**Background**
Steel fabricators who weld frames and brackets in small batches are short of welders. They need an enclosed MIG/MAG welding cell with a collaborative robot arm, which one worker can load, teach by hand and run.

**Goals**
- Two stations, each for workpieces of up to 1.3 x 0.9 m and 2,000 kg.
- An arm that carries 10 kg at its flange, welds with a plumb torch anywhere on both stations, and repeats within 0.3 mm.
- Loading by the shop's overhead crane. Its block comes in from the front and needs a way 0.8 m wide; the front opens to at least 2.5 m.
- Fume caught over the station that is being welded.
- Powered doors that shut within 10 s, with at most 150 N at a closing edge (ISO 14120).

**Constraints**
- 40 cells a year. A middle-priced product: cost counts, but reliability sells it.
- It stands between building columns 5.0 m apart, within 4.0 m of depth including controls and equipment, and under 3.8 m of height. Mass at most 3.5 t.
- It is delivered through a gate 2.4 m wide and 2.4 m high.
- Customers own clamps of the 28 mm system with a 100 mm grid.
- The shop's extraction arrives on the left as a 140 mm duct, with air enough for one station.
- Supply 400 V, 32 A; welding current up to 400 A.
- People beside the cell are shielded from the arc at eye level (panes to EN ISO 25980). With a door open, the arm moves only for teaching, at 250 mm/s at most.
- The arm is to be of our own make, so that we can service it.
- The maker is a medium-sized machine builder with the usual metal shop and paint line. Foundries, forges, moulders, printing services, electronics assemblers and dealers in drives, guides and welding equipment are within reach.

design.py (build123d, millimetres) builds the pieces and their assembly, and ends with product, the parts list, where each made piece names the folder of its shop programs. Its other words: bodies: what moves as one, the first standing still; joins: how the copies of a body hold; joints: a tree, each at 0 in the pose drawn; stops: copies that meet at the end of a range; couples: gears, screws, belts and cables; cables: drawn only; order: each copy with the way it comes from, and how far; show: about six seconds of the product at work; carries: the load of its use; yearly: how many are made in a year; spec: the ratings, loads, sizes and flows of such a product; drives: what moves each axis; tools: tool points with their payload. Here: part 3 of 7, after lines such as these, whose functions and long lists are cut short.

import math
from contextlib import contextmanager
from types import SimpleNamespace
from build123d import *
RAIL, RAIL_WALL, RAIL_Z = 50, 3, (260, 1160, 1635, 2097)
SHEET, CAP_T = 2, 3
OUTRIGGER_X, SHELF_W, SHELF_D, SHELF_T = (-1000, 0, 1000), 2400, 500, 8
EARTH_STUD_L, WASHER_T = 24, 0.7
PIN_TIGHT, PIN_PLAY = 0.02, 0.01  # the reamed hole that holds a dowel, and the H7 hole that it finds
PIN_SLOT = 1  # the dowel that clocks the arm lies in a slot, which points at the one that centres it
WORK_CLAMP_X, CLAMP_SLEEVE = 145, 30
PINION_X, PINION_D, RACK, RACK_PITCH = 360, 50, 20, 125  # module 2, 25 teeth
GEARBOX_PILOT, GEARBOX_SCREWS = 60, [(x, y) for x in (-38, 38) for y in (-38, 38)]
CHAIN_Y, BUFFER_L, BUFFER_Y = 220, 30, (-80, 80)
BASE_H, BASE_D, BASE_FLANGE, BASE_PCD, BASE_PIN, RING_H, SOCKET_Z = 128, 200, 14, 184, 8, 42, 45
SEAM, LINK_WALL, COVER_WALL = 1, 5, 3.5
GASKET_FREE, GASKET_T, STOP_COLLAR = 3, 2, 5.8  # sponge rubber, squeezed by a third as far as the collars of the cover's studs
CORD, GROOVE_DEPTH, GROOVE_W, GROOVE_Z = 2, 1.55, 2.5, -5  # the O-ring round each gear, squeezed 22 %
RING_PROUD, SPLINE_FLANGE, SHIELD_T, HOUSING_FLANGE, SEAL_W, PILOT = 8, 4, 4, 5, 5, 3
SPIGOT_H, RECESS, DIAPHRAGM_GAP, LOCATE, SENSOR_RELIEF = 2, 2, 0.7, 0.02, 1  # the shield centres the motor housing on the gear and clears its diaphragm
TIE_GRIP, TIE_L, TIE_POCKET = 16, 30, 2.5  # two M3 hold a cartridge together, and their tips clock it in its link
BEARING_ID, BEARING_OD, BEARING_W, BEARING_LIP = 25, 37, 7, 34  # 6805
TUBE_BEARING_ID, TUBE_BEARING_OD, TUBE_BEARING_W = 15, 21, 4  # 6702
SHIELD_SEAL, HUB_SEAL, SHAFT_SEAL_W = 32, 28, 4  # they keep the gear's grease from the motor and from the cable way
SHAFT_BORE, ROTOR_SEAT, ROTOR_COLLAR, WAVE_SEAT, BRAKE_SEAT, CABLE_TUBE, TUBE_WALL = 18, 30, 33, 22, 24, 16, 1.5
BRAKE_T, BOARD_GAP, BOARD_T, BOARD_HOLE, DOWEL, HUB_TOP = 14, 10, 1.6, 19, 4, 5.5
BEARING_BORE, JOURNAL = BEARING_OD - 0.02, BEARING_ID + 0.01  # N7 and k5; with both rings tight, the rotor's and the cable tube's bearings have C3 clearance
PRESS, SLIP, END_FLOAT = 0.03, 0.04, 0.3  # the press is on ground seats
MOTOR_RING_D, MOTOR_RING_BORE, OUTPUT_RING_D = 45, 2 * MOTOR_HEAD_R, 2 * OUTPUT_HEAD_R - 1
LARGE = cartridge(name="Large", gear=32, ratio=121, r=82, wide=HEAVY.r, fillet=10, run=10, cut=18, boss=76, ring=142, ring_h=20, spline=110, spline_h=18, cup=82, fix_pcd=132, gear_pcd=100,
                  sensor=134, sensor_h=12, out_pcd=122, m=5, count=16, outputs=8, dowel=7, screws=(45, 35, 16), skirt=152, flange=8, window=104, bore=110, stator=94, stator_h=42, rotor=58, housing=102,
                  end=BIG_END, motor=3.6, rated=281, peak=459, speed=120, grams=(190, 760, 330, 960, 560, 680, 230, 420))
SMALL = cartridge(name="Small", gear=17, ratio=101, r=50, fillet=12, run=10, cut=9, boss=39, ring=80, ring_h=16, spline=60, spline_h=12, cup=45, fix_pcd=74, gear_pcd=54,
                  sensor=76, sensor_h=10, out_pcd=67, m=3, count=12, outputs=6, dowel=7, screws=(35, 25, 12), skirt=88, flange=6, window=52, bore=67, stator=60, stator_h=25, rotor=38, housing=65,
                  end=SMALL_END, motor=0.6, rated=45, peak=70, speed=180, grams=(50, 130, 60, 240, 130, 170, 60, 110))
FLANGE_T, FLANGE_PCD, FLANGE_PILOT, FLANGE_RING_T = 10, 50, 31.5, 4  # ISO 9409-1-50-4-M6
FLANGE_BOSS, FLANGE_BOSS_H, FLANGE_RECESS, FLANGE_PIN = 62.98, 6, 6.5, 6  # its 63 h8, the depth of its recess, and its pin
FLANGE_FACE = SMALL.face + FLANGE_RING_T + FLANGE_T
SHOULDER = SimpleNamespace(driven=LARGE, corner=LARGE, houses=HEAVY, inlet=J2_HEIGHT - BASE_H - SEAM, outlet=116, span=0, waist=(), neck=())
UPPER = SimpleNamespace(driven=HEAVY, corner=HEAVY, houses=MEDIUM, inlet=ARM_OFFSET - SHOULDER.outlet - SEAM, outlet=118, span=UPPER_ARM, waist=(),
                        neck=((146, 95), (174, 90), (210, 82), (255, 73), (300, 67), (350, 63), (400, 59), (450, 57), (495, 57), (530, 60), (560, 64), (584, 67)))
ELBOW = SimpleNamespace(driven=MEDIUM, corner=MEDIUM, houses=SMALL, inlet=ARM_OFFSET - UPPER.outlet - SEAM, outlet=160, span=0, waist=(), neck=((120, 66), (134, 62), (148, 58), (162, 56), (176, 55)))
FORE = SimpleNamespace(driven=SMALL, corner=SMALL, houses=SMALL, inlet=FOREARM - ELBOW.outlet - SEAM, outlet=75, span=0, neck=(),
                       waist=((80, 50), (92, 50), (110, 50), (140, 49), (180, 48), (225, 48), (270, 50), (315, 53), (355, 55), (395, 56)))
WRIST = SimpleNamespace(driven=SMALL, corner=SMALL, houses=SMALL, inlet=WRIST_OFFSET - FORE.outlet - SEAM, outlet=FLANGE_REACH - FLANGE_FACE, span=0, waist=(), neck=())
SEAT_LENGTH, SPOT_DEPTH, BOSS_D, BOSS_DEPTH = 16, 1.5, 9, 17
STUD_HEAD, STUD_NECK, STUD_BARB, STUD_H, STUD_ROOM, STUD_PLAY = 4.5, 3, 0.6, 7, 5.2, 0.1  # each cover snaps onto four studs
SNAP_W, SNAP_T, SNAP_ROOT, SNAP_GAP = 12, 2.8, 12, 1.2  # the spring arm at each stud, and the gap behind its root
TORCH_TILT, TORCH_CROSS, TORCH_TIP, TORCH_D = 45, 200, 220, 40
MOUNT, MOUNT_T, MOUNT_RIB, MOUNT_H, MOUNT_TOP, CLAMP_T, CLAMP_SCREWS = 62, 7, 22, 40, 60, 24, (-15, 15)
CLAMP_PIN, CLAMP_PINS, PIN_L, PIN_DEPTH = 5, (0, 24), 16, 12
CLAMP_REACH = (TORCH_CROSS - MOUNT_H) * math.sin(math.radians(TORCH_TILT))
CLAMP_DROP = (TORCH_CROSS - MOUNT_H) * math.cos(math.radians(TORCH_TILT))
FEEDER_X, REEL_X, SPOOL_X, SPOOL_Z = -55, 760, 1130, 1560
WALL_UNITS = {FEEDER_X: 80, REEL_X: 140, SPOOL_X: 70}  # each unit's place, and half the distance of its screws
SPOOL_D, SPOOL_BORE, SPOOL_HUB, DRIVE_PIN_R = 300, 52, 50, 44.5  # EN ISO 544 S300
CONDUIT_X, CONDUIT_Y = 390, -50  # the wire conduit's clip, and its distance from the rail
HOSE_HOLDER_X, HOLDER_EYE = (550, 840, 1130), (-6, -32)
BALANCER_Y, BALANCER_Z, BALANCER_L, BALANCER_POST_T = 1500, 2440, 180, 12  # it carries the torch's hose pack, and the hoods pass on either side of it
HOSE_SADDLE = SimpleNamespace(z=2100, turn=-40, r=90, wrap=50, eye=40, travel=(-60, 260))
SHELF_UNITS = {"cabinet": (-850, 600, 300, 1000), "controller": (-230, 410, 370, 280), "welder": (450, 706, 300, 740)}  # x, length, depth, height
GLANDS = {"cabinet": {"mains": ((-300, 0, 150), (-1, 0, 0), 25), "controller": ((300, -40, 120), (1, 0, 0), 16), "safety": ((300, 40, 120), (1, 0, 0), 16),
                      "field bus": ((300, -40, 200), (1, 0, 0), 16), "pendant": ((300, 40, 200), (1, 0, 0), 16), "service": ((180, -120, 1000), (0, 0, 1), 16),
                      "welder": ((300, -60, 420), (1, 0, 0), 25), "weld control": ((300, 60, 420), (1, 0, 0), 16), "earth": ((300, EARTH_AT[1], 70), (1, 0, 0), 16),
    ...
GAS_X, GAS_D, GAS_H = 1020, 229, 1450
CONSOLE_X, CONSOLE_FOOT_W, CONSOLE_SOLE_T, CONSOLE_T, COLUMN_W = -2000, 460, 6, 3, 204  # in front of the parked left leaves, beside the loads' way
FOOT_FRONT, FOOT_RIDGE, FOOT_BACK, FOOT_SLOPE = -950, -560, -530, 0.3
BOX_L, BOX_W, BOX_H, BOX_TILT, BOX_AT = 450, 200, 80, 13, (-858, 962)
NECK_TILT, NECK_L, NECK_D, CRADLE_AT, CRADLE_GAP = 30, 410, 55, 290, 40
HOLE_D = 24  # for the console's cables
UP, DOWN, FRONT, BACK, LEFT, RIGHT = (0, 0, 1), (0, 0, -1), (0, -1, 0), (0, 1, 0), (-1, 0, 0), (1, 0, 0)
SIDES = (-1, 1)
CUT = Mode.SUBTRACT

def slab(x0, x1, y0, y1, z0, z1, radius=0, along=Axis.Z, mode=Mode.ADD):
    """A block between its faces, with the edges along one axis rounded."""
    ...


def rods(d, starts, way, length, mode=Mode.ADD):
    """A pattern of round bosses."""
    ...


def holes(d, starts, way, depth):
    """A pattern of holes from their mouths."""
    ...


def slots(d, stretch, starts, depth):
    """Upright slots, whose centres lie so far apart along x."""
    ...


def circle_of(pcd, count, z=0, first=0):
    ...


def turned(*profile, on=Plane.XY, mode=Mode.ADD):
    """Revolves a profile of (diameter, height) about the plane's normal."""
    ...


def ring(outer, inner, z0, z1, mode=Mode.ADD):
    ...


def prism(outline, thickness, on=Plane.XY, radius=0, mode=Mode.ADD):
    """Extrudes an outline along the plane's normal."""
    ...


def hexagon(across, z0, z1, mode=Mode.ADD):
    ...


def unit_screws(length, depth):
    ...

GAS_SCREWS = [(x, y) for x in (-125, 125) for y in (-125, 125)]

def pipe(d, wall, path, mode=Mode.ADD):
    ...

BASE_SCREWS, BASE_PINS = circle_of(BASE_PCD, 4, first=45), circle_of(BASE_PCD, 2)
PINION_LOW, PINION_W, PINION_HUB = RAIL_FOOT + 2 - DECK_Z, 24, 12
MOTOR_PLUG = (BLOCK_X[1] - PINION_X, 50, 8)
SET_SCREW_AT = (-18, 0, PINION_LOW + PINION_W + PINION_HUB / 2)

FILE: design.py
def make_pinion():
    """Keyed, with a set screw that holds it on the shaft; drawn to its pitch circle, without teeth"""
    top = PINION_LOW + PINION_W + PINION_HUB
    with BuildPart() as pinion:
        ring(PINION_D, 20.02, PINION_LOW, PINION_LOW + PINION_W)
        ring(36, 20.02, PINION_LOW + PINION_W, top)
        slab(0, 12.8, -3.02, 3.02, PINION_LOW, top, mode=CUT)  # keyway for DIN 6885 6 x 6
        holes(5, [SET_SCREW_AT], RIGHT, 10)
    return pinion.part


def make_track_motor():
    """Right-angle gearbox on the carriage's face; motor, brake and encoder lie toward the saddle, under the cover."""
    x, y, _ = MOTOR_PLUG
    with BuildPart() as motor:
        slab(-47, 47, -47, 47, 0, 10, 8)
        turned((0, -10), (GEARBOX_PILOT, -10), (GEARBOX_PILOT, 0), (80, 0), (80, 98), (0, 98))
        slab(-200, 0, -31, 31, 30, 92, 8, Axis.X)
        rods(56, [(-200, 0, 61)], LEFT, 25)
        slab(x - 12, x + 12, 25, y, 1, 60)
        turned((0, -10), (20.1, -10), (20.1, 10), (34.1, 10), (34.1, 30), (0, 30), mode=CUT)
        holes(6.6, [(u, v, 0) for u, v in GEARBOX_SCREWS], UP, 10)
    return motor.part


def make_track_shaft():
    with BuildPart() as shaft:
        turned((0, PINION_LOW), (20, PINION_LOW), (20, 10.1), (34, 10.1), (34, 29.9), (0, 29.9))
        slab(6.5, 12.5, -3, 3, PINION_LOW + 2, PINION_LOW + 22, 2.9, Axis.X)  # key
    return shaft.part


def make_track_buffer():
    with BuildPart() as buffer:
        turned((0, -12), (8, -12), (8, 0), (40, 0), (40, BUFFER_L - 4), (32, BUFFER_L), (0, BUFFER_L))
    return buffer.part


# ================================================================ arm: links and covers
def rounded_corner(a, b, c, radius, share):
    """The point at a share of the way a-b-c, whose right-angled corner is rounded."""
    first, second = (b - a).normalized(), (c - b).normalized()
    straight, arc = (b - a).length - radius, radius * math.pi / 2
    s = share * (straight + arc + (c - b).length - radius)
    if s < straight:
        return a + first * s
    turn = min(s - straight, arc) / radius
    return a + first * (straight + radius * math.sin(turn)) + second * (radius * (1 - math.cos(turn)) + max(s - straight - arc, 0))


def corner_reach(size):
    """How far an elbow runs along its first leg, and along its second."""
    return [r + size.fillet + size.run for r in (size.wide, size.r)]


def corner_rows(size, wall, count=16):
    """Sections that fan round an elbow: (outer point, inner point, half width)."""
    r, wide, (down, out) = size.r - wall, size.wide - wall, corner_reach(size)
    outer = (Vector(-r, 0, -down), Vector(-r, 0, wide), Vector(out, 0, wide), 0.9 * size.r - wall)
    inner = (Vector(r, 0, -down), Vector(r, 0, -wide), Vector(out, 0, -wide), size.fillet + wall)
    swell = lambda share: (wide - r) * math.sin(math.pi / 2 * min(max(1.5 * share - 0.2, 0), 1)) ** 2
    return [(rounded_corner(*outer, k / count), rounded_corner(*inner, k / count), r + swell(k / count)) for k in range(count + 1)]


def straight_leg(size, leg, length):
    """Stations along the first or second leg, where it keeps its radius, on past its mouth."""
    start = corner_reach(size)[leg]
    return [(start + 10 * k, (size.r, size.wide)[leg]) for k in range(1, math.ceil((length + 14 - start) / 10) + 1)]


def second_corner(link):
    return Pos(link.span, 0, 0) * Rot(0, 90, 0)


def oval(outer, inner, half):
    """An elliptic section in three arcs, which keep a loft from twisting in the bend."""
    middle, a, b, step = (outer + inner) / 2, (inner - outer) / 2, Vector(0, half, 0), math.pi / 9
    arcs = []
    for first in (-3, 3, 9):
        turns = [(first + k) * step + math.pi for k in range(7)]
        ends = [(b * math.cos(t) - a * math.sin(t)) * step for t in turns[::6]]
        arcs.append(Edge.make_spline([middle + a * math.cos(t) + b * math.sin(t) for t in turns], ends, parameters=list(range(7)), scale=False))
    return Wire(arcs)


def lofted(rows):
    return Solid.make_loft([oval(*row) for row in rows])


def link_body(link, wall=0):
    """A link's skin, or the room inside a wall. It runs on past both mouths."""
    down = lambda stations: [(Vector(wall - r, 0, -d), Vector(r - wall, 0, -d), r - wall) for d, r in stations]
    along = lambda stations: [(Vector(d, 0, r - wall), Vector(d, 0, wall - r), r - wall) for d, r in stations]
    rows = down(link.waist or straight_leg(link.corner, 0, link.inlet))[::-1] + corner_rows(link.corner, wall) + along(link.neck or straight_leg(link.corner, 1, link.outlet))
    if link.span:
        move = lambda p: (second_corner(link) * Pos(p)).position
        rows += [(move(outer), move(inner), half) for outer, inner, half in corner_rows(link.houses, wall) + along(straight_leg(link.houses, 1, link.outlet))]
    return lofted(rows)


def cover_plane(size):
    """The slanted seam across an elbow's outer corner."""
    c, s = math.cos(math.radians(size.lean)), math.sin(math.radians(size.lean))
    return Plane((-size.cut / 2, 0, size.cut / 2), x_dir=(c, 0, s), z_dir=(-s, 0, c))


def cover_studs(size):
    return [(u * round(0.4 * size.r), v * (size.boss + u * round((size.wide - size.r) / 3))) for u in SIDES for v in SIDES]


def cover_bosses(size, z0, z1, on):
    """Four bosses that grow out of the side walls."""
    bosses = []
    for u, v in cover_studs(size):
        face = Face(Wire.make_rect(BOSS_D, 30, Plane((u, v + math.copysign(15 - BOSS_D / 2, v), z0))))
        bosses.append(on * Solid.extrude(face.fillet_2d(BOSS_D / 2 - 0.5, face.vertices()), (0, 0, z1 - z0)))
    return bosses


def beyond_seam(size, on, lift=0):
    return on * Solid.make_box(4 * size.r, 3 * size.r, 2 * size.r, Plane((-2 * size.r, -1.5 * size.r, lift)))


def seam_frame(link):
    """Only the corner over a link's output screws is opened; the upper arm's far corner is cast shut."""
    return cover_plane(link.corner).location


def inlet_frame(link):
    """The frame of the joint that drives a link."""
    return Pos(0, 0, -link.inlet - SEAM)


def outlet_frame(link):
    """The frame of the joint that a link houses."""
    return Pos(link.span, 0, -link.outlet) * Rot(0, 180, 0) if link.span else Pos(link.outlet, 0, 0) * Rot(0, 90, 0)


def fix_screws(s, z):
    return circle_of(s.fix_pcd, s.count, z, 180 / s.count)


def output_screws(s, z):
    return circle_of(s.out_pcd, s.outputs, z, 180 / s.outputs)


def dowels(s, z):
    return circle_of(s.out_pcd, 2, z)


def tie_screws(s, z):
    return circle_of(s.fix_pcd, 2, z)


def fix_depth(s):
    """How deep the gear's screws are tapped into the link."""
    return s.screws[0] - (RING_PROUD - s.seat) + 4


def spot_d(s):
    return s.out_pcd + 1.5 * s.m + 4


SEAL_TOP, SEAL_SHOULDER = SEAM + 1 + SEAL_W, 3


def skirt_profile(s, window):
    """What is cut away to seat a link on a torque sensor: the seal's bore and shoulder, the pilot and the cable window."""
    pilot, bore = s.sensor + SLIP, s.skirt - SEAL_SHOULDER
    return [(0, SEAM - 5), (s.skirt + 1, SEAM - 5), (s.skirt + 1, SEAM), (s.skirt, SEAM + 0.5), (s.skirt, SEAL_TOP), (bore, SEAL_TOP), (bore, s.face - PILOT),
            (pilot, s.face - PILOT), (pilot, s.face), (window, s.face)]


def mouth_profile(s):
    """What is cut away to house a cartridge."""
    return [(0, 5), (s.ring + 1 + SLIP, 5), (s.ring + 1 + SLIP, 0), (s.ring + SLIP, -0.5), (s.ring + SLIP, s.seat), (s.bore, s.seat)]


def groove_d(s):
    return s.ring + 2 * GROOVE_DEPTH


def bulkhead(r, height):
    """What stays solid at a mouth; its rim rises to blend into the wall."""
    wall = 2 * (r - LINK_WALL)
    with BuildPart(mode=Mode.PRIVATE) as plug:
        turned((0, -80), (wall + 16, -80), (wall + 16, height + 4.5), (wall + 2, height + 4.5), (wall - 2.5, height + 1.5), (wall - 8, height), (0, height))
    return plug.part.solid()


def link_room(link):
    """The hollow of a link, between its output flange and its cartridge seat, with the cover bosses left standing."""
    a, b = link.driven, link.houses
    flange = inlet_frame(link) * bulkhead(link.waist[-1][1] if link.waist else a.r, a.face + a.flange + SPOT_DEPTH)
    seat = outlet_frame(link) * Rot(180, 0, 0) * bulkhead(65 if link is ELBOW else b.r, SEAT_LENGTH - b.seat)
    with BuildPart() as room:
        add(link_body(link, LINK_WALL))
        add([flange, seat], mode=CUT)
        add(cover_bosses(link.corner, -BOSS_DEPTH, 2, seam_frame(link)), mode=CUT)
    return room.part

def link_casting(link):
    a, b, inlet, outlet = link.driven, link.houses, Plane(inlet_frame(link)), Plane(outlet_frame(link))
    top = a.face + a.flange
    with BuildPart() as casting:
        add(link_body(link).cut(beyond_seam(link.corner, seam_frame(link))).fix())
        add(link_room(link), mode=CUT)
        # the driven end: mouth, skirt, pilot, window, seat of the screws' heads, screw and dowel holes
        holes(2 * a.r + 30, [inlet.from_local_coords((0, 0, SEAM))], DOWN, 60)
        turned(*skirt_profile(a, a.window), (a.window, top), (spot_d(a), top), (spot_d(a), top + SPOT_DEPTH + 1), (0, top + SPOT_DEPTH + 1), on=inlet, mode=CUT)
        holes(a.clear, [inlet.from_local_coords(p) for p in output_screws(a, a.face - 1)], UP, a.flange + 2)
        holes(DOWEL + SLIP, [inlet.from_local_coords(p) for p in dowels(a, a.face - 1)], UP, a.flange + 2)
        # the end that houses the next joint
        holes(2 * b.r + 30, [outlet.origin], outlet.z_dir, 60)
        turned(*mouth_profile(b), (b.bore, b.seat - SEAT_LENGTH - 1), (0, b.seat - SEAT_LENGTH - 1), on=outlet, mode=CUT)
        holes(groove_d(b), [outlet.from_local_coords((0, 0, GROOVE_Z))], outlet.z_dir, GROOVE_W)
        holes(b.m, [outlet.from_local_coords(p) for p in fix_screws(b, b.seat)], -outlet.z_dir, fix_depth(b))
        holes(3.4, [outlet.from_local_coords(p) for p in tie_screws(b, b.seat)], -outlet.z_dir, TIE_POCKET)
        seam = cover_plane(link.corner)
        holes(3, [seam.from_local_coords(p) for p in cover_studs(link.corner)], -seam.z_dir, 12)
    return casting.part


def make_shoulder():
    return link_casting(SHOULDER)


def make_upper_arm():
    return link_casting(UPPER)


def make_elbow():
    return link_casting(ELBOW)


def make_forearm():
    return link_casting(FORE)


def make_wrist():
    return link_casting(WRIST)


COVERS = {}


def cover_shell(size):
    """The outer corner of an elbow, flush with its link, with its seam on z = 0."""
    if size.name not in COVERS:
        seam = cover_plane(size)
        skin, room = (seam.to_local_coords(lofted(corner_rows(size, wall))) for wall in (0, COVER_WALL))
        with BuildPart() as shell:
            add(skin)
            add(room.cut(*cover_bosses(size, -5, size.r, Location())), mode=CUT)
            slab(-4 * size.r, 4 * size.r, -2 * size.r, 2 * size.r, -4 * size.r, GASKET_T, mode=CUT)
        COVERS[size.name] = shell.part
    return COVERS[size.name]


def make_cover(size):
    """No fastener shows: each stud in the link lies against its boss, and a spring arm on the inner side hooks under its head."""
    shell, head, arm, barb = cover_shell(size), STUD_HEAD / 2, STUD_ROOM / 2, STUD_HEAD / 2 - STUD_BARB
    mid_wall, seat = cover_plane(size).to_local_coords(lofted(corner_rows(size, COVER_WALL / 2))), arm - head - STUD_PLAY
    with BuildPart() as cover:
        add(shell)
        for u, v in cover_studs(size):
            at = Plane((u, v, 0), x_dir=(0, -v, 0), z_dir=UP)  # x points inward
            add(at * Solid.make_box(SNAP_T, SNAP_W, size.r, Plane((arm, -SNAP_W / 2, GASKET_T))) & mid_wall)
            with BuildSketch(Plane(at.origin, x_dir=at.x_dir, z_dir=-at.y_dir), mode=Mode.PRIVATE) as gap:
                Polygon((seat, GASKET_T), (head, GASKET_T), (barb, 3.2), (barb, 3.7), (arm, 4.6), (arm, SNAP_ROOT), (arm - SNAP_GAP, SNAP_ROOT), (seat, STUD_H + 0.5), align=None)
                fillet(gap.vertices().group_by(Axis.Y)[-1], 0.5)
            extrude(gap.sketch.faces(), (BOSS_D + 1) / 2, both=True, mode=CUT)
            with BuildSketch(Plane(at.from_local_coords((seat, 0, 0)), x_dir=at.y_dir, z_dir=at.x_dir), mode=Mode.PRIVATE) as half:
                Polygon((0, GASKET_T), (arm, GASKET_T), (arm, STUD_H - 1), (STUD_NECK / 2, STUD_H + 0.5), (0, STUD_H + 0.5), align=None)
            revolve(half.sketch.faces(), Axis(at.from_local_coords((seat, 0, 0)), UP), 180, mode=CUT)
    return cover.part


def make_cover_stud():
    with BuildPart() as stud:
        turned((0, -8), (STUD_NECK, -8), (STUD_NECK, 3.6), (STUD_HEAD, 4.3), (STUD_HEAD, 5), (2.6, STUD_H), (0, STUD_H))
        hexagon(5, 0, GASKET_T)
    return stud.part


def make_gasket(size):
    """At its free thickness: it is drawn into the cover by its squeeze."""
    seat = cover_shell(size).faces().filter_by(GeomType.PLANE).sort_by(SortBy.AREA)[-1]
    with BuildPart() as gasket:
        extrude(Pos(0, 0, -GASKET_T) * seat, GASKET_FREE, dir=UP)
        holes(STOP_COLLAR, [(u, v, 0) for u, v in cover_studs(size)], UP, GASKET_FREE)
    return gasket.part


def make_arm_base(grooved=True):
    """Its mouth is the frame of the first joint; the carriage closes it from below."""
    s, low, body, seat = LARGE, -BASE_H, 2 * LARGE.r, 2 * LARGE.r - 4
    with BuildPart() as base:
        turned((s.bore, s.seat), (s.ring + SLIP, s.seat), (s.ring + SLIP, -0.5), (s.ring + SLIP + 1, 0), (seat - 1, 0), (seat, -0.5), (seat, -RING_H), (body, -RING_H),
               (body, low + BASE_FLANGE), (BASE_D - 2, low + BASE_FLANGE), (BASE_D, low + BASE_FLANGE - 1), (BASE_D, low), (body - 12, low),
               (body - 12, s.seat - SEAT_LENGTH - 6), (s.bore, s.seat - SEAT_LENGTH - 6))
        holes(9, [(x, y, low) for x, y, _ in BASE_SCREWS], UP, BASE_FLANGE)
        centring, clocking = ((x, y, low) for x, y, _ in BASE_PINS)
        holes(BASE_PIN + PIN_PLAY, [centring], UP, BASE_FLANGE)
        slots(BASE_PIN + PIN_PLAY, PIN_SLOT, [clocking], BASE_FLANGE)
        holes(s.m, fix_screws(s, s.seat), DOWN, fix_depth(s))
        holes(3.4, tie_screws(s, s.seat), DOWN, TIE_POCKET)
        if grooved:
            holes(groove_d(s), [(0, 0, GROOVE_Z)], UP, GROOVE_W)
        holes(20, [(0, s.r + 1, low + SOCKET_Z)], FRONT, 12)  # M20 x 1.5
    return base.part


def make_base_ring():
    with BuildPart() as band:
        inner, outer = 2 * LARGE.r - 4 + 0.1, 2 * LARGE.r + 3
        turned((inner, -RING_H), (outer - 2, -RING_H), (outer, 1 - RING_H), (outer, -1), (outer - 2, 0), (inner, 0))
    return band.part


def make_base_socket():
    with BuildPart() as socket:
        turned((0, -9), (20, -9), (20, 0), (26, 0), (26, 6), (23, 6), (23, 34), (0, 34))
    return socket.part


def make_flange_ring():
    """The green skirt of the last joint."""
    s, top = SMALL, SMALL.face + FLANGE_RING_T
    with BuildPart() as skirt:
        turned(*skirt_profile(s, 30)[2:], (30, top), (s.sensor + 6, top), (2 * s.r - 4, s.face - 6), (2 * s.r, 12), (2 * s.r, SEAM))
        holes(s.clear, output_screws(s, s.face), UP, FLANGE_RING_T)
        holes(DOWEL + SLIP, dowels(s, s.face), UP, FLANGE_RING_T)
    return skirt.part


FLANGE_SCREWS = circle_of(FLANGE_PCD, 4, first=45)


def make_tool_flange():
    """ISO 9409-1-50-4-M6. The sensor's two dowels reach into its rim."""
    s, low, rim = SMALL, SMALL.face + FLANGE_RING_T, FLANGE_FACE - FLANGE_BOSS_H
    with BuildPart() as flange:
        turned((0, low - 3), (29, low - 3), (30 - SLIP, low - 2.5), (30 - SLIP, low), (s.sensor + 2, low), (s.sensor + 2, rim - 0.5), (s.sensor + 1, rim), (FLANGE_BOSS, rim),
               (FLANGE_BOSS, FLANGE_FACE - 0.5), (FLANGE_BOSS - 1, FLANGE_FACE), (FLANGE_PILOT + 1, FLANGE_FACE), (FLANGE_PILOT, FLANGE_FACE - 0.5),
               (FLANGE_PILOT, FLANGE_FACE - FLANGE_RECESS), (0, FLANGE_FACE - FLANGE_RECESS))
        holes(6, [(x, y, low) for x, y, _ in FLANGE_SCREWS], UP, FLANGE_T)
        holes(FLANGE_PIN + PIN_PLAY, [(FLANGE_PCD / 2, 0, low)], UP, FLANGE_T)
        holes(s.clear, output_screws(s, low), UP, FLANGE_T)
        holes(DOWEL + SLIP, dowels(s, low), UP, FLANGE_T)
        holes(6, output_screws(s, rim) + dowels(s, rim), UP, FLANGE_BOSS_H)
    return flange.part


# ================================================================ arm: joint cartridges
def lead_at(end, z):
    """Where the motor's lead passes the housing and the brake."""
    return (0, end.lead, z)


def make_motor_housing(s):
    top, flange = s.shield_low, s.ring - 0.5
    with BuildPart() as housing:
        turned((BEARING_LIP, s.back), (s.housing - 2, s.back), (s.housing, s.back + 1), (s.housing, s.seat), (flange - 1, s.seat), (flange, s.seat + 0.5), (flange, top),
               (s.stator + 1, top), (s.stator + SLIP, top - 0.5), (s.stator + SLIP, s.stator_low), (s.stator - 4, s.stator_low), (s.stator - 4, s.wall_top),
               (BEARING_OD + 1, s.wall_top), (BEARING_BORE, s.wall_top - 0.5), (BEARING_BORE, s.wall_top - BEARING_W), (BEARING_LIP, s.wall_top - BEARING_W))
        holes(s.clear, fix_screws(s, s.seat), UP, HOUSING_FLANGE)
        holes(3, tie_screws(s, s.seat), UP, HOUSING_FLANGE)
        holes(3, circle_of(s.end.pcd, 3, s.back), UP, s.wall_top - s.back)
        holes(s.end.lead_d, [lead_at(s.end, s.back)], UP, s.wall_top - s.back)
    return housing.part


def recess_d(s):
    return s.spline + 2


def shield_seal_z(s):
    return s.front + BEARING_W + END_FLOAT + 1.5


def make_bearing_shield(s):
    """Its lower spigot enters the motor housing and its upper one the flexspline's flange, both turned true to the bearing's bore."""
    low, top, rim, lower, upper, boss = s.shield_low, s.shield_low + SHIELD_T, s.ring - 0.5, s.stator + SLIP - LOCATE, recess_d(s) - LOCATE, SHIELD_SEAL + 8
    deck, shoulder, seal = top + RECESS - DIAPHRAGM_GAP, s.front + BEARING_W + END_FLOAT, shield_seal_z(s)
    end = seal + SHAFT_SEAL_W + 0.5
    with BuildPart() as shield:
        turned((BEARING_OD + 1, s.front), (lower - 1, s.front), (lower, s.front + 0.5), (lower, low), (rim - 1, low), (rim, low + 0.5), (rim, top),
               (upper, top), (upper, deck - 0.3), (upper - 0.6, deck), (boss, deck), (boss, end - 0.5), (boss - 1, end),
               (SHIELD_SEAL + 1, end), (SHIELD_SEAL, end - 0.5), (SHIELD_SEAL, seal), (SHIELD_SEAL - 4, seal), (SHIELD_SEAL - 4, shoulder + 0.5),
               (BEARING_LIP, shoulder + 0.5), (BEARING_LIP, shoulder), (BEARING_BORE, shoulder), (BEARING_BORE, s.front + 0.5))
        holes(s.clear, fix_screws(s, low), UP, SHIELD_T)
        holes(3.4, tie_screws(s, low), UP, SHIELD_T)
    return shield.part


def shaft_seal(shaft, bore):
    with BuildPart() as seal:
        turned((bore + 0.04, 0), (bore + 0.04, SHAFT_SEAL_W), (shaft + 3, SHAFT_SEAL_W), (shaft, 2.5), (shaft, 1.5), (shaft + 3, 0))
    return seal.part


def make_shield_seal():
    return shaft_seal(BEARING_ID, SHIELD_SEAL)


def make_hub_seal():
    return shaft_seal(WAVE_SEAT, HUB_SEAL)


def wave_span(s):
    return RING_PROUD + 0.5, s.spline_top - 3


def rotor_span(s):
    return s.stator_low + 5, s.stator_low + s.stator_h - 5


def make_rotor_shaft(s):
    """From the top: hub seal, wave generator, front bearing, the rotor's collar, rear bearing, brake disc and encoder ring. Its lower end holds the cable tube's bearing."""
    wave, top, collar, low, rear = wave_span(s)[0], s.spline_top + 1.5, rotor_span(s)[1], s.brake_low - TUBE_BEARING_W, s.wall_top - BEARING_W + 1
    pocket = TUBE_BEARING_OD - 0.02
    with BuildPart() as shaft:
        turned((SHAFT_BORE, top), (WAVE_SEAT - 1, top), (WAVE_SEAT + PRESS, top - 0.5), (WAVE_SEAT + PRESS, wave), (BEARING_ID - 1, wave), (JOURNAL, wave - 0.5),
               (JOURNAL, s.front), (ROTOR_SEAT - 1, s.front), (ROTOR_SEAT - 1, collar + 3), (ROTOR_COLLAR, collar + 3), (ROTOR_COLLAR, collar),
               (ROTOR_SEAT, collar), (ROTOR_SEAT, s.wall_top + 0.5), (ROTOR_SEAT - 1, s.wall_top), (JOURNAL, s.wall_top),
               (JOURNAL, rear), (BRAKE_SEAT + PRESS, rear - 0.5), (BRAKE_SEAT + PRESS, s.brake_low + 1), (BRAKE_SEAT - SLIP, s.brake_low + 1), (BRAKE_SEAT - SLIP, low + 0.3),
               (BRAKE_SEAT - 0.6, low), (pocket + 0.6, low), (pocket, low + 0.3), (pocket, s.brake_low), (SHAFT_BORE, s.brake_low))
    return shaft.part


def hub_d(s):
    return s.cup + 2


def hub_seal_z(s):
    return s.spline_top - 1.8


def make_output_hub(s):
    """Slid into the circular spline with retaining compound, so that no press loads the output bearing: it seals on the rotor shaft, carries the cable tube and centres the torque sensor."""
    low, top, d, floor = s.spline_top - 2.5, s.spline_top + HUB_TOP, hub_d(s) - SLIP, hub_seal_z(s) + SHAFT_SEAL_W
    with BuildPart() as hub:
        turned((CABLE_TUBE + SLIP, floor), (HUB_SEAL, floor), (HUB_SEAL, low + 0.5), (HUB_SEAL + 1, low), (d - 1, low), (d, low + 0.5), (d, top - 0.5), (d - 1, top),
               (CABLE_TUBE + 1, top), (CABLE_TUBE + SLIP, top - 0.5))
    return hub.part


def make_cable_tube(s):
    """Its shoulder stops on the bearing in the rotor shaft, which runs next to the output's encoder ring."""
    low, top, bore, seat = s.board_z - BOARD_T - 1.4, s.spline_top + HUB_TOP, CABLE_TUBE - 2 * TUBE_WALL, TUBE_BEARING_ID + 0.01
    with BuildPart() as tube:
        turned((bore, low), (seat - 0.6, low), (seat, low + 0.3), (seat, s.brake_low), (CABLE_TUBE, s.brake_low), (CABLE_TUBE, top - 0.3), (CABLE_TUBE - 0.6, top), (bore, top))
    return tube.part


def make_tube_bearing_inner():
    with BuildPart() as inner:
        ring(16.8, TUBE_BEARING_ID, 0, TUBE_BEARING_W)
    return inner.part


def make_tube_bearing_outer():
    w = TUBE_BEARING_W
    with BuildPart() as outer:
        turned((19.2, 0), (TUBE_BEARING_OD, 0), (TUBE_BEARING_OD, w), (19.2, w), (19.2, w - 0.2), (16.9, w - 0.2), (16.9, 0.2), (19.2, 0.2))
    return outer.part


def make_driver_board(end):
    """The parts' side is +z, which faces away from the brake."""
    with BuildPart() as board:
        ring(end.board, BOARD_HOLE, 0, BOARD_T)
        holes(3.2, circle_of(end.pcd, 3, 0, 60), UP, BOARD_T)
        holes(1.7, [(x, end.phase_y, 0) for x in end.phase_x], UP, BOARD_T)  # the motor's three cores are soldered in
    return board.part


def make_stator(s):
    with BuildPart() as stator:
        low, top = s.stator_low, s.stator_low + s.stator_h
        turned((s.rotor + 4, low), (s.stator, low), (s.stator, top - 6), (s.stator - 4, top - 6), (s.stator - 4, top), (s.rotor + 4, top),
               (s.rotor + 4, top - 6), (s.rotor + 1, top - 6), (s.rotor + 1, low + 6), (s.rotor + 4, low + 6))
    return stator.part


def make_rotor(s):
    with BuildPart() as rotor:
        ring(s.rotor, ROTOR_SEAT + SLIP, *rotor_span(s))
    return rotor.part


def make_flexspline(s):
    """Only its flange is clamped: the diaphragm and the cup stand free."""
    low, top, inner = s.ring_low - SPLINE_FLANGE, wave_span(s)[1], s.cup - 1.2
    with BuildPart() as spline:
        turned((inner, low + RECESS), (recess_d(s), low + RECESS), (recess_d(s), low), (s.ring, low), (s.ring, s.ring_low), (s.spline + 1, s.ring_low),
               (s.spline + 1, low + RECESS + 1), (s.cup, low + RECESS + 1), (s.cup, top), (inner, top))
        holes(s.clear, fix_screws(s, low), UP, SPLINE_FLANGE)
        holes(3.4, tie_screws(s, low), UP, SPLINE_FLANGE)
    return spline.part


def make_circular_spline(s):
    with BuildPart() as spline:
        turned((s.cup + 0.2, RING_PROUD), (s.spline - 0.5, RING_PROUD), (s.spline - 0.5, s.spline_top), (hub_d(s), s.spline_top), (hub_d(s), s.spline_top - 2.5), (s.cup + 0.2, s.spline_top - 2.5))
        holes(s.clear, circle_of(s.gear_pcd, s.count, RING_PROUD), UP, s.spline_h)
    return spline.part


def make_wave_generator(s):
    with BuildPart() as generator:
        ring(s.cup - 1.4, WAVE_SEAT, *wave_span(s))
    return generator.part


def roller_race(s, play):
    """The parting of the crossed roller bearing, with the rollers drawn on the inner ring."""
    middle = (s.ring_low + RING_PROUD) / 2
    return [(s.spline + play + grow, z) for grow, z in ((0, s.ring_low), (0, middle - 3), (6, middle), (0, middle + 3), (0, RING_PROUD))]


def make_output_outer_ring(s):
    with BuildPart() as outer:
        turned(*roller_race(s, 0.1), (s.ring - 1, RING_PROUD), (s.ring, RING_PROUD - 0.5), (s.ring, s.ring_low))
        holes(s.clear, fix_screws(s, s.ring_low), UP, s.ring_h)
        holes(3.4, tie_screws(s, s.ring_low), UP, s.ring_h)
        holes(6, tie_screws(s, s.ring_low + TIE_GRIP), UP, s.ring_h)
    return outer.part


def make_output_inner_ring(s):
    with BuildPart() as inner:
        turned(*roller_race(s, 0), (s.cup + 2, RING_PROUD), (s.cup + 2, s.ring_low))
        holes(s.m, circle_of(s.gear_pcd, s.count, RING_PROUD), DOWN, s.ring_h - 3)
    return inner.part


SENSOR_WEB, DOWEL_LAND, DOWEL_RELIEF = 6.5, 1.4, 0.3


def make_torque_sensor(s):
    """Its inner rim is screwed to the gear, its outer rim to the next link, where two dowels share the torque. Only the outer rim touches the link."""
    low, bore, rim = s.spline_top, hub_d(s), s.out_pcd - s.m - 2
    with BuildPart() as sensor:
        turned((bore, low), (s.sensor, low), (s.sensor, s.face - 0.5), (s.sensor - 1, s.face), (rim, s.face), (rim, s.face - SENSOR_RELIEF), (bore, s.face - SENSOR_RELIEF))
        holes(s.clear, circle_of(s.gear_pcd, s.count, low), UP, SENSOR_WEB)
        holes(1.5 * s.m + 1.5, circle_of(s.gear_pcd, s.count, low + SENSOR_WEB), UP, s.sensor_h)
        holes(s.m, output_screws(s, low), UP, s.sensor_h)
        rods(DOWEL, dowels(s, s.face), UP, s.dowel)
        for x, y, z in dowels(s, s.face):  # diamond pins: they bear only round the axis, and leave the centring to the pilot
            for side in SIDES:
                relief = [(DOWEL_LAND / 2, DOWEL / 2), (DOWEL / 2 - DOWEL_RELIEF, 0), (DOWEL_LAND / 2, -DOWEL / 2), (DOWEL, -DOWEL / 2), (DOWEL, DOWEL / 2)]
                prism([(x + side * u, y + v) for u, v in relief], s.dowel, Plane.XY.offset(z), mode=CUT)
    return sensor.part


def make_lip_seal(s):
    low = SEAL_TOP - SEAL_W
    with BuildPart() as seal:
        turned((s.skirt + 0.04, low), (s.skirt + 0.04, low + SEAL_W), (s.ring + 3, low + SEAL_W), (s.ring, low + 3), (s.ring, low + 2), (s.ring + 3, low))
    return seal.part


def make_o_ring(s):
    with BuildPart() as seal:
        Torus((s.ring + CORD) / 2, CORD / 2)
    return seal.part


def make_brake(end):
    """A spring brake under z = 0, with three posts for the driver board."""
    with BuildPart() as brake:
        turned((31, 0), (end.brake, 0), (end.brake, -BRAKE_T), (31, -BRAKE_T), (31, -7), (44.6, -7), (44.6, -3), (31, -3))
        rods(6, circle_of(end.pcd, 3, -BRAKE_T, 60), DOWN, BOARD_GAP)
        holes(3, circle_of(end.pcd, 3, -BRAKE_T - BOARD_GAP, 60), UP, 8)
        holes(3.4, circle_of(end.pcd, 3), DOWN, BRAKE_T)
        holes(end.lead_d, [lead_at(end, 0)], DOWN, BRAKE_T)
    return brake.part


def make_brake_disc():
    """Its hub stops on the rear bearing's inner ring, and the encoder ring stops on the hub."""
    with BuildPart() as disc:
        turned((BRAKE_SEAT, 2), (28.5, 2), (28.5, -3.2), (44, -3.2), (44, -6.8), (28.5, -6.8), (28.5, -BRAKE_T - 1), (BRAKE_SEAT, -BRAKE_T - 1))
    return disc.part


def make_motor_encoder():
    with BuildPart() as encoder:
        turned((BRAKE_SEAT, -1), (MOTOR_RING_D, -1), (MOTOR_RING_D, -7), (MOTOR_RING_BORE, -7), (MOTOR_RING_BORE, -4), (BRAKE_SEAT, -4))
    return encoder.part


def make_output_encoder():
    with BuildPart() as encoder:
        turned((TUBE_BEARING_ID + SLIP, -7), (OUTPUT_RING_D, -7), (OUTPUT_RING_D, -4.6), (16.8, -4.6), (16.8, -TUBE_BEARING_W), (TUBE_BEARING_ID + SLIP, -TUBE_BEARING_W))
    return encoder.part


def make_bearing_inner():
    with BuildPart() as inner:
        ring(28.8, BEARING_ID, 0, BEARING_W)
    return inner.part


def make_bearing_outer():
    with BuildPart() as outer:
        turned((33.2, 0), (BEARING_OD, 0), (BEARING_OD, BEARING_W), (33.2, BEARING_W), (33.2, BEARING_W - 0.3), (28.9, BEARING_W - 0.3), (28.9, 0.3), (33.2, 0.3))
    return outer.part


# ================================================================ torch and welding set
CLAMP_FACE = Plane(Pos(0, 0, MOUNT_H) * Rot(0, -TORCH_TILT, 0))


def make_torch_mount():
    """On the tool flange: a pilot, a dowel, four screws, and a rib whose slanted face carries the clamp on two dowels."""
    half, slope = MOUNT / 2, math.tan(math.radians(TORCH_TILT))
    rib = [(-half, MOUNT_T), (half, MOUNT_T), (half, MOUNT_TOP), ((MOUNT_TOP - MOUNT_H) / slope, MOUNT_TOP), (-half, MOUNT_H - half * slope)]
    with BuildPart() as mount:
        slab(-half, half, -half, half, 0, MOUNT_T)
        prism(rib, MOUNT_RIB, Plane.XZ.offset(-MOUNT_RIB / 2))
        rods(FLANGE_PILOT - SLIP, [(0, 0, 0)], DOWN, 4)
        holes(6.6, FLANGE_SCREWS, UP, MOUNT_T)
        holes(6, [CLAMP_FACE.from_local_coords((x, 0, 0)) for x in CLAMP_SCREWS], -CLAMP_FACE.z_dir, 16)
        holes(FLANGE_PIN - PIN_TIGHT, [(FLANGE_PCD / 2, 0, 0)], UP, PIN_DEPTH)
        holes(CLAMP_PIN - PIN_TIGHT, [CLAMP_FACE.from_local_coords((x, 0, 0)) for x in CLAMP_PINS], -CLAMP_FACE.z_dir, PIN_DEPTH - 2)
    return mount.part


CLAMP_EAR, CLAMP_W = TORCH_D / 2 + 29, 24


def clamp_outline():
    with BuildSketch(mode=Mode.PRIVATE) as outline:
        with Locations(((CLAMP_REACH + CLAMP_EAR - 28) / 2, 0)):
            RectangleRounded(CLAMP_REACH + CLAMP_EAR + 28, CLAMP_W, 3)
        with Locations((CLAMP_REACH, 0)):
            Circle(TORCH_D / 2 + 9)
        fillet([v for v in outline.vertices() if abs(math.hypot(v.X - CLAMP_REACH, v.Y) - TORCH_D / 2 - 9) < 0.01 and abs(v.Y) > 1], 11)
    return outline.sketch


def make_torch_clamp():
    """A slit collar on an arm; the origin is the middle of the mount's slanted face."""
    with BuildPart() as clamp:
        extrude(clamp_outline(), CLAMP_T)
        holes(TORCH_D + SLIP, [(CLAMP_REACH, 0, 0)], UP, CLAMP_T)
        slab(CLAMP_REACH, CLAMP_REACH + CLAMP_EAR, -1, 1, 0, CLAMP_T, mode=CUT)
        holes(6.6, [(x, 0, 0) for x in CLAMP_SCREWS], UP, CLAMP_T)
        holes(CLAMP_PIN + PIN_PLAY, [(x, 0, 0) for x in CLAMP_PINS], UP, CLAMP_T)
        holes(5.5, [(CLAMP_REACH + CLAMP_EAR - 9, 0, CLAMP_T / 2)], FRONT, CLAMP_W / 2)
        holes(5, [(CLAMP_REACH + CLAMP_EAR - 9, 0, CLAMP_T / 2)], BACK, CLAMP_W / 2)
    return clamp.part


TORCH_SEAT, TORCH_END = CLAMP_T - CLAMP_DROP, -280  # as J6 turns, the hose pack at its tail passes 85 from the forearm with the wrist bent up to 84 degrees, and 25 at 103


def make_torch_body():
    """Along z toward the work; the origin is where it crosses the last axis."""
    with BuildPart() as body:
        turned((0, TORCH_END), (32, TORCH_END), (TORCH_D, TORCH_END + 60), (TORCH_D, TORCH_SEAT), (0, TORCH_SEAT))
    return body.part


def make_torch_grip():
    """The guiding grip with its teach button."""
    with BuildPart() as grip:
        turned((0, TORCH_SEAT), (56, TORCH_SEAT), (56, TORCH_SEAT + 45), (40, TORCH_SEAT + 70), (0, TORCH_SEAT + 70))
        rods(14, [(20, 0, TORCH_SEAT + 25)], RIGHT, 12)
    return grip.part


def make_torch_neck():
    with BuildPart() as neck:
        turned((0, TORCH_SEAT + 70), (28, TORCH_SEAT + 70), (28, TORCH_SEAT + 90), (17, TORCH_SEAT + 100), (17, TORCH_TIP - 85), (0, TORCH_TIP - 85))
    return neck.part


def make_gas_nozzle():
    with BuildPart() as nozzle:
        turned((0, TORCH_TIP - 85), (25, TORCH_TIP - 85), (25, TORCH_TIP - 40), (18, TORCH_TIP - 14), (15, TORCH_TIP - 14), (15, TORCH_TIP - 45), (6, TORCH_TIP - 45),
               (6, TORCH_TIP - 16), (1.2, TORCH_TIP - 14), (1.2, TORCH_TIP), (0, TORCH_TIP))
    return nozzle.part


def pebble(x0, x1, y0, y1, z0, z1, radius, along, edge):
    """A block with a large radius about one axis, and its two end faces rounded off."""
    block = Solid.make_box(x1 - x0, y1 - y0, z1 - z0, Plane((x0, y0, z0)))
    block = block.fillet(radius, block.edges().filter_by(along))
    ends = block.faces().sort_by(along)
    add(block.fillet(edge, ends[0].edges() + ends[-1].edges()))


def wall_plate(half, low, high):
    """The back plate of a wall unit: y = 0 is the rail's face, z = 0 its middle."""
    slab(-half - 15, half + 15, -6, 0, low, high, 12, Axis.Y)
    holes(7, [(s * half, 0, 0) for s in SIDES], FRONT, 6)


FEED_ROLL, FEED_FACE, FEED_SCREWS = (-100, -195), -130, [(-32, 0), (32, 0)]  # x and z; y
WIRE_Y, WIRE_Z = FEED_FACE - 12, FEED_ROLL[1] + 21.6  # in the rolls' nip
FEEDER_LOW, FEEDER_TOP, FEEDER_INLET, NIPPLE_L = -228, -18, 150, 70
FEEDER_COUPLINGS = ((28, -138), (124, -150))  # coolant, x and y
FEED_PLANE = Plane((FEED_ROLL[0], FEED_FACE, FEED_ROLL[1]), x_dir=RIGHT, z_dir=FRONT)


def make_feeder_frame():
    """The drive's nose on the left, a round-ended control panel on the right, and the handle and wire inlet on top."""
    nose = [(-150, -238), (-50, -238), (-50, FEEDER_TOP), (-95, FEEDER_TOP - 8), (-150, -75)]
    with BuildPart() as frame:
        prism(nose, -FEED_FACE - 6, Plane.XZ.offset(6), radius=18)
        fillet(frame.faces().sort_by(Axis.Y)[0].edges(), 6)
        wall_plate(WALL_UNITS[FEEDER_X], FEEDER_LOW, 22)
        pebble(97, FEEDER_INLET + 2, -190, -6, FEEDER_LOW, FEEDER_TOP, 27, Axis.Y, 16)
        slab(120, 129, -192, -188, -190, -56, 4, Axis.Y)
        slab(-60, 110, -20, -6, FEEDER_LOW + 20, FEEDER_TOP - 20)
        with BuildLine(mode=Mode.PRIVATE) as bow:
            FilletPolyline((58, -5, 14), (58, -120, 14), (58, -120, FEEDER_TOP), radius=24)
        pipe(18, 0, bow.wire())  # handle
        pebble(98, FEEDER_INLET, -110, -6, FEEDER_TOP - 20, 32, 24, Axis.X, 10)  # wire inlet
        rods(30, [(*FEEDER_COUPLINGS[1], FEEDER_TOP)], DOWN, 20)
        holes(50.2, [FEED_PLANE.origin], BACK, 112)
        holes(5, [FEED_PLANE.from_local_coords(p) for p in FEED_SCREWS], BACK, 14)
        slab(-150, -141, WIRE_Y - 17, FEED_FACE + 8, WIRE_Z - 17, WIRE_Z + 17, 8, Axis.X)
        rods(32, [(-150, WIRE_Y, WIRE_Z)], LEFT, 14)  # torch connector
    return frame.part


def make_feeder_case():
    """A bowed lid with two latch recesses, and a shoulder toward the drive."""
    middle = (FEEDER_LOW + FEEDER_TOP) / 2
    with BuildPart() as case:
        with BuildSketch(Plane.YZ.offset(-32)) as side:
            with BuildLine():
                Polyline((-168, FEEDER_LOW), (-20, FEEDER_LOW), (-20, FEEDER_TOP), (-168, FEEDER_TOP))
                ThreePointArc((-168, FEEDER_TOP), (-190, middle), (-168, FEEDER_LOW))
            make_face()
            fillet(side.vertices(), 22)
        extrude(amount=128)
        fillet([edge for face in case.faces().filter_by(Axis.X) for edge in face.edges()], 18)
        pebble(-50, 10, -170, -30, -150, -60, 30, Axis.X, 14)
        for z in (-195, -55):
            slab(66, 110, -200, -165, z - 8, z + 8, 7, Axis.Y, CUT)
    return case.part


def make_feeder_coupling():
    with BuildPart() as coupling:
        turned((0, 0), (20, 0), (20, 8), (28, 10), (28, 28), (20, 32), (14, 32), (14, 40), (8, 40), (8, 30), (0, 30))
    return coupling.part


def make_wire_nipple():
    """The quick coupling that takes the wire conduit."""
    with BuildPart() as nipple:
        hexagon(22, 0, 12)
        turned((0, 12), (16, 12), (16, 28), (22, 30), (22, NIPPLE_L - 14), (14, NIPPLE_L), (0, NIPPLE_L))
        holes(4, [(0, 0, 0)], UP, NIPPLE_L)
    return nipple.part


def make_feed_motor():
    """Its flange lies on z = 0."""
    with BuildPart() as motor:
        slab(-40, 40, -26, 47, 0, 4, 8)
        rods(24, [(0, 34.2, 4)], UP, 14)  # pressure roll
        for side in SIDES:  # wire guides
            slab(side * 29 - 11, side * 29 + 11, 17, 26, 4, 16)
        holes(1.6, [(-40, WIRE_Z - FEED_ROLL[1], FEED_FACE - WIRE_Y)], RIGHT, 22)
        holes(1.6, [(40, WIRE_Z - FEED_ROLL[1], FEED_FACE - WIRE_Y)], LEFT, 22)
        rods(50, [(0, 0, 0)], DOWN, 110)
        turned((0, 4), (12.1, 4), (12.1, -10), (24.1, -10), (24.1, -30), (0, -30), mode=CUT)
        holes(5.5, [(x, y, 0) for x, y in FEED_SCREWS], UP, 4)
    return motor.part


def make_feed_roll():
    """Grooved for 1.2 mm wire; its axis is z."""
    with BuildPart() as roll:
        turned((0, 18), (44, 18), (44, 13), (42, 12), (44, 11), (44, 6), (12, 6), (12, -10.1), (24, -10.1), (24, -29.9), (0, -29.9))
    return roll.part


def make_pressure_lever():
    x, z = FEED_ROLL
    with BuildPart() as lever:
        prism([(x - 34, z + 50), (x + 34, z + 50), (x + 10, z + 120), (x - 10, z + 120)], 18, Plane.XZ.offset(-FEED_FACE), radius=6)
    return lever.part


REEL_MID, REEL_GUARD_X, REEL_GUARD_W, REEL_LOW, REEL_TOP, REEL_HALF = -12, 92, 44, -166, 66, 130
REEL_STUBS, REEL_STUB_END = ((8, -70), (150, -70)), -236


def make_reel_frame():
    """Open: a round motor on a slim waist, the wire's guide tube across it, and a foot rail with two cable stubs."""
    with BuildPart() as frame:
        rods(86, [(REEL_MID, -6, 14)], FRONT, 128)
        fillet(frame.edges().sort_by(Axis.Y)[0], 16)
        wall_plate(WALL_UNITS[REEL_X], -22, 22)
        pebble(-REEL_HALF, REEL_HALF, -84, -36, -28, 14, 20, Axis.X, 5)
        with BuildSketch(Plane.XZ.offset(20)):
            with BuildLine():
                for side in SIDES:
                    ThreePointArc((REEL_MID + side * 34, 0), (REEL_MID + side * 15, REEL_LOW / 2), (REEL_MID + side * 34, REEL_LOW))
                for z in (0, REEL_LOW):
                    Line((REEL_MID - 34, z), (REEL_MID + 34, z))
            make_face()
        extrude(amount=105)
        pebble(-REEL_HALF - 10, REEL_STUBS[1][0] + 18, -135, -6, REEL_LOW - 18, REEL_LOW, 20, Axis.Z, 5)
        pebble(-REEL_HALF - 18, -REEL_HALF + 2, -100, -6, REEL_LOW - 10, -18, 30, Axis.X, 6)
        for x, y in REEL_STUBS:
            turned((0, REEL_LOW - 10), (16, REEL_LOW - 10), (16, REEL_STUB_END + 38), (28, REEL_STUB_END + 34), (28, REEL_STUB_END + 8), (18, REEL_STUB_END), (0, REEL_STUB_END), on=Plane((x, y, 0)))
    return frame.part


def make_reel_lever():
    """It lifts the pressure roll."""
    with BuildPart() as lever:
        pebble(-11, 11, -142, -125, -140, -46, 10, Axis.Y, 4)
    return lever.part


def make_reel_guard():
    """An open hoop round the guide tube."""
    with BuildPart() as guard:
        slab(-REEL_GUARD_W / 2, REEL_GUARD_W / 2, -168, -6, REEL_LOW, REEL_TOP, 50, Axis.X)
        slab(-REEL_GUARD_W, REEL_GUARD_W, -132, -32, REEL_LOW + 28, REEL_TOP - 28, 22, Axis.X, CUT)
        fillet([edge for face in guard.faces().filter_by(Axis.X) for edge in face.edges()], 11)
    return guard.part


SPOOL_AXIS = Plane((0, -6, SPOOL_Z - RAIL_Z[2]), z_dir=FRONT)


SPOOL_LEAD = (-154, -70, SPOOL_Z - RAIL_Z[2] + 60)


DRUM_D, DRUM_WALL, DRUM_H, AXLE_NOSE, LID_TOP = SPOOL_D + 18, 3, 100, (126, 137), 144


def make_spool_holder():
    """A drum with the axle in its middle; the wire leaves through a slot that is open at the front."""
    inner, (_, y, z), (shoulder, tip) = DRUM_D - 2 * DRUM_WALL, SPOOL_LEAD, AXLE_NOSE
    with BuildPart() as holder:
        turned((0, -6), (DRUM_D, -6), (DRUM_D, DRUM_H), (inner, DRUM_H), (inner, 0), (20, 0), (20, 40), (30, 40), (30, 50), (20, 50), (20, shoulder), (12, shoulder), (12, tip), (0, tip), on=SPOOL_AXIS)
        slab(-inner, -inner / 3, -2 * DRUM_H, y + 7, z - 7, z + 7, 6, Axis.X, CUT)
        holes(7, [(s * WALL_UNITS[SPOOL_X], 0, 0) for s in SIDES], FRONT, 6)
    return holder.part


DRIVE_PIN = SPOOL_AXIS.from_local_coords((DRIVE_PIN_R, 0, 10))


def make_spool_hub():
    """With its drive pin, and its drag brake inside."""
    with BuildPart() as hub:
        turned((20.1, 1), (104, 1), (104, 10), (SPOOL_HUB, 10), (SPOOL_HUB, 111), (48, 111), (48, 124), (20.1, 124), (20.1, 50.1), (30.1, 50.1), (30.1, 39.9), (20.1, 39.9), on=SPOOL_AXIS)
        rods(9, [DRIVE_PIN], FRONT, 12)
    return hub.part


def make_wire_spool():
    with BuildPart() as spool:
        turned((SPOOL_BORE, 10), (SPOOL_D, 10), (SPOOL_D, 15), (280, 15), (280, 108), (SPOOL_D, 108), (SPOOL_D, 113), (SPOOL_BORE, 113), on=SPOOL_AXIS)
        holes(10, [DRIVE_PIN], FRONT, 15)
    return spool.part

def make_spool_nut():
    with BuildPart() as nut:
        turned((48, 113), (76, 113), (76, 123), (48, 123), on=SPOOL_AXIS)
    return nut.part


def make_spool_cover():
    """A plain, slightly domed lid. The blind thread inside it screws onto the axle, until its rim lies on the drum."""
    r, wall, boss = DRUM_D / 2, DRUM_WALL, AXLE_NOSE[0] + 1
    with BuildPart() as cover:
        with BuildSketch(Plane(SPOOL_AXIS.origin, x_dir=SPOOL_AXIS.x_dir, z_dir=-SPOOL_AXIS.y_dir)) as half:
            with BuildLine():
                TangentArc((0, LID_TOP), (r, LID_TOP - 18), tangent=(1, 0))
                Polyline((r, LID_TOP - 18), (r, DRUM_H), (r - wall, DRUM_H), (r - wall, LID_TOP - 20))
                TangentArc((13, LID_TOP - wall), (r - wall, LID_TOP - 20), tangent=(1, 0))
                Polyline((13, LID_TOP - wall), (13, boss), (6, boss), (6, LID_TOP - wall), (0, LID_TOP - wall), (0, LID_TOP))
            make_face()
            for corner, radius in (((r, LID_TOP - 18), 14), ((r - wall, LID_TOP - 20), 14 - wall)):
                fillet(half.vertices().sort_by_distance(corner)[0], radius)
        revolve(axis=Axis(SPOOL_AXIS.origin, FRONT))
    return cover.part


def make_conduit_clip():
    """On the feeder rail; its stud points to +y."""
    with BuildPart() as clip:
        rods(6, [(0, 0, 0)], BACK, 14)
        rods(14, [(0, 0, 0)], FRONT, -CONDUIT_Y)
        rods(22, [(-30, CONDUIT_Y, 0)], RIGHT, 60)
        holes(12.5, [(-30, CONDUIT_Y, 0)], RIGHT, 60)
    return clip.part


STRAPS = (SimpleNamespace(r=95.5, eye=126), SimpleNamespace(r=48, eye=80))
PACK_D = 26


def hose_strap(strap):
    """Round a link, with an eye for the hose pack toward +x."""
    with BuildPart() as band:
        rods(2 * strap.r + 6, [(0, 0, -10)], UP, 20)
        rods(PACK_D + 12, [(strap.eye, 0, -10)], UP, 20)
        slab(strap.r, strap.eye, -10, 10, -10, 10)
        holes(2 * strap.r, [(0, 0, -10)], UP, 20)
        holes(PACK_D + 3, [(strap.eye, 0, -10)], UP, 20)
    return band.part


def make_upper_arm_strap():
    return hose_strap(STRAPS[0])


def make_forearm_strap():
    return hose_strap(STRAPS[1])


def make_hose_holder():
    with BuildPart() as holder:
        rods(6, [(0, 0, 0)], UP, 14)
        slab(-12, 12, -12, 12, -12, 0)
        rods(48, [(-12, *HOLDER_EYE)], RIGHT, 24)
        holes(26, [(-12, *HOLDER_EYE)], RIGHT, 24)
    return holder.part


def make_spring_balancer():
    """Hangs on its stud under z = 0, locked edgewise to the hoods. It is set to 20 N, the weight of the hose pack's free length."""
    with BuildPart() as balancer:
        rods(120, [(0, -28, -BALANCER_L / 2)], BACK, 56)
        fillet(balancer.edges().filter_by(GeomType.CIRCLE), 10)
        rods(18, [(0, 0, 0)], DOWN, BALANCER_L)
        rods(6, [(0, 0, 0)], UP, 14)
    return balancer.part


def over_saddle(angle):
    """A place on the hose pack where it lies in its saddle, so many degrees from the crest; x runs along it."""
    return Pos(0, 0, -HOSE_SADDLE.r) * Rot(0, angle, 0) * Pos(0, 0, HOSE_SADDLE.r)


def make_hose_saddle():
    """A curved tube round the hose pack, which keeps it from kinking, with an eye for the balancer's rope."""
    with BuildPart() as saddle:
        pipe(PACK_D + 9, 3, Edge.make_three_point_arc(*(over_saddle(k * HOSE_SADDLE.wrap / 2).position for k in (-1, 0, 1))))
        slab(-10, 10, -3, 3, PACK_D / 2 + 2, HOSE_SADDLE.eye)
        holes(8, [(0, -3, HOSE_SADDLE.eye - 9)], BACK, 6)
    return saddle.part


def grommet(hole, wall):
    with BuildPart() as seal:
        turned((hole - 6, -3), (hole + 8, -3), (hole + 8, 0), (hole, 0), (hole, wall), (hole + 1.4, wall), (hole - 2, wall + 3), (hole - 6, wall + 3))
    return seal.part


def make_cover_grommet():
    return grommet(HOLE_D, SHEET)


def make_console_grommet():
    return grommet(HOLE_D, CONSOLE_T)


def make_mains_plug():
    """IEC 60309, 32 A, five poles; it lies along x."""
    with BuildPart() as plug:
        turned((0, 0), (34, 0), (40, 30), (66, 60), (66, 130), (58, 130), (58, 175), (52, 175), (52, 135), (0, 135), on=Plane((0, 0, 33), z_dir=RIGHT))
    return plug.part


def shelf_unit(name, vents):
    """A case on a screwed foot, with a door and louvres toward +y."""
    _, length, depth, height = SHELF_UNITS[name]
    with BuildPart() as unit:
        slab(-length / 2, length / 2, -depth / 2 - 32, depth / 2 + 32, 0, 4, 8)
        slab(-length / 2, length / 2, -depth / 2, depth / 2, 4, height, 12)
        slab(-length / 2 + 25, length / 2 - 25, depth / 2, depth / 2 + 4, 40, height - 25, 6, Axis.Y)
        for k in range(vents):
            slab(-length / 4, length / 4, depth / 2 - 2, depth / 2 + 4, 70 + 24 * k, 80 + 24 * k, mode=CUT)
        rods(50, [(length / 2 - 80, depth / 2 + 4, height - 90)], BACK, 14)  # main switch
        holes(9, [(x, y, 0) for x, y in unit_screws(length, depth)], UP, 4)
        for at, way, d in GLANDS[name].values():
            holes(d, [at], -Vector(way), 10)
    return unit.part


def cable_gland(d):
    """It grips cables up to its bore, 0.7 of its thread."""
    with BuildPart() as gland:
        hexagon(d + 4, 0, 5)
        turned((0, -8), (d, -8), (d, 5), (d + 3, 5), (d + 3, 17), (d - 2, 22), (0, 22))
        holes(round(0.7 * d), [(0, 0, -8)], UP, 30)
    return gland.part


def make_thin_cable_gland():
    return cable_gland(16)


def make_thick_cable_gland():
    return cable_gland(25)


def make_earth_stud():
    with BuildPart() as stud:
        rods(8, [(0, 0, -SHELF_T)], UP, SHELF_T + EARTH_STUD_L)
        hexagon(13, 0, 16)
    return stud.part


def make_bonding_stud():
    """Welded on, and capped while its module is coated; its nut clamps one cable lug on the bare flange."""
    with BuildPart() as stud:
        turned((0, 0), (16, 0), (16, 8), (8, 8), (8, EARTH_STUD_L), (0, EARTH_STUD_L))
        hexagon(13, 8, 16)
    return stud.part


def make_work_clamp():
    """Parked under the table, for pieces that lie insulated; its lead is crimped into the sleeve at its back."""
    with BuildPart() as clamp:
        slab(-32, 32, -12, 12, -28, 0, 8)
        fillet(clamp.faces().sort_by(Axis.Z)[0].edges(), 4)
        turned((0, -28), (12, -28), (12, -32), (22, -33), (22, -40), (18, -42), (0, -42))
        rods(18, [(0, 12, -14)], BACK, CLAMP_SLEEVE)
    return clamp.part


def make_switch_cabinet():
    return shelf_unit("cabinet", 6)


def make_robot_controller():
    return shelf_unit("controller", 4)


def make_power_source():
    return shelf_unit("welder", 12)


def make_gas_stand():
    with BuildPart() as stand:
        slab(-145, 145, -145, 145, 0, 4, 10)
        slab(-30, 30, -GAS_D / 2 - 22, -GAS_D / 2 - 2, 4, 900)
        ring(GAS_D + 8, GAS_D, 860, 900)
        holes(9, [(x, y, 0) for x, y in GAS_SCREWS], UP, 4)
    return stand.part


def make_gas_cylinder():
    with BuildPart() as cylinder:
        rods(GAS_D, [(0, 0, 0)], UP, GAS_H)
        fillet(cylinder.edges().sort_by(Axis.Z)[-1], 95)
        rods(32, [(0, 0, GAS_H)], UP, 110)
        rods(45, [(0, 0, GAS_H + 60)], LEFT, 90)  # regulator
    return cylinder.part


def make_workpiece():
    """A tee with two fillet seams, inside the work volume."""
    with BuildPart() as tee:
        slab(-300, 300, -100, 100, 0, 10)
        slab(-300, 300, -5, 5, 10, 90)
    return tee.part


# ================================================================ console
def on_foot(y, below=0):
    return (y, CONSOLE_SOLE_T + CONSOLE_T + 0.2 + FOOT_SLOPE * (y - FOOT_FRONT) - below)


def leaning(origin, tilt, along, across=0):
    """A point on a line that rises at a tilt toward the cell, and across it toward the cell's floor."""
    c, s = math.cos(math.radians(tilt)), math.sin(math.radians(tilt))
    return (origin[0] + along * c + across * s, origin[1] + along * s - across * c)


NECK_FOOT = leaning(BOX_AT, BOX_TILT, BOX_W / 2 + 12)
COLUMN_FRONT = (on_foot(-775), (-685, 305), (-835, 885), leaning(BOX_AT, BOX_TILT, 23))
COLUMN_NECK = (NECK_FOOT, leaning(NECK_FOOT, 90 - NECK_TILT, NECK_L), leaning(NECK_FOOT, 90 - NECK_TILT, NECK_L, NECK_D - CONSOLE_T))
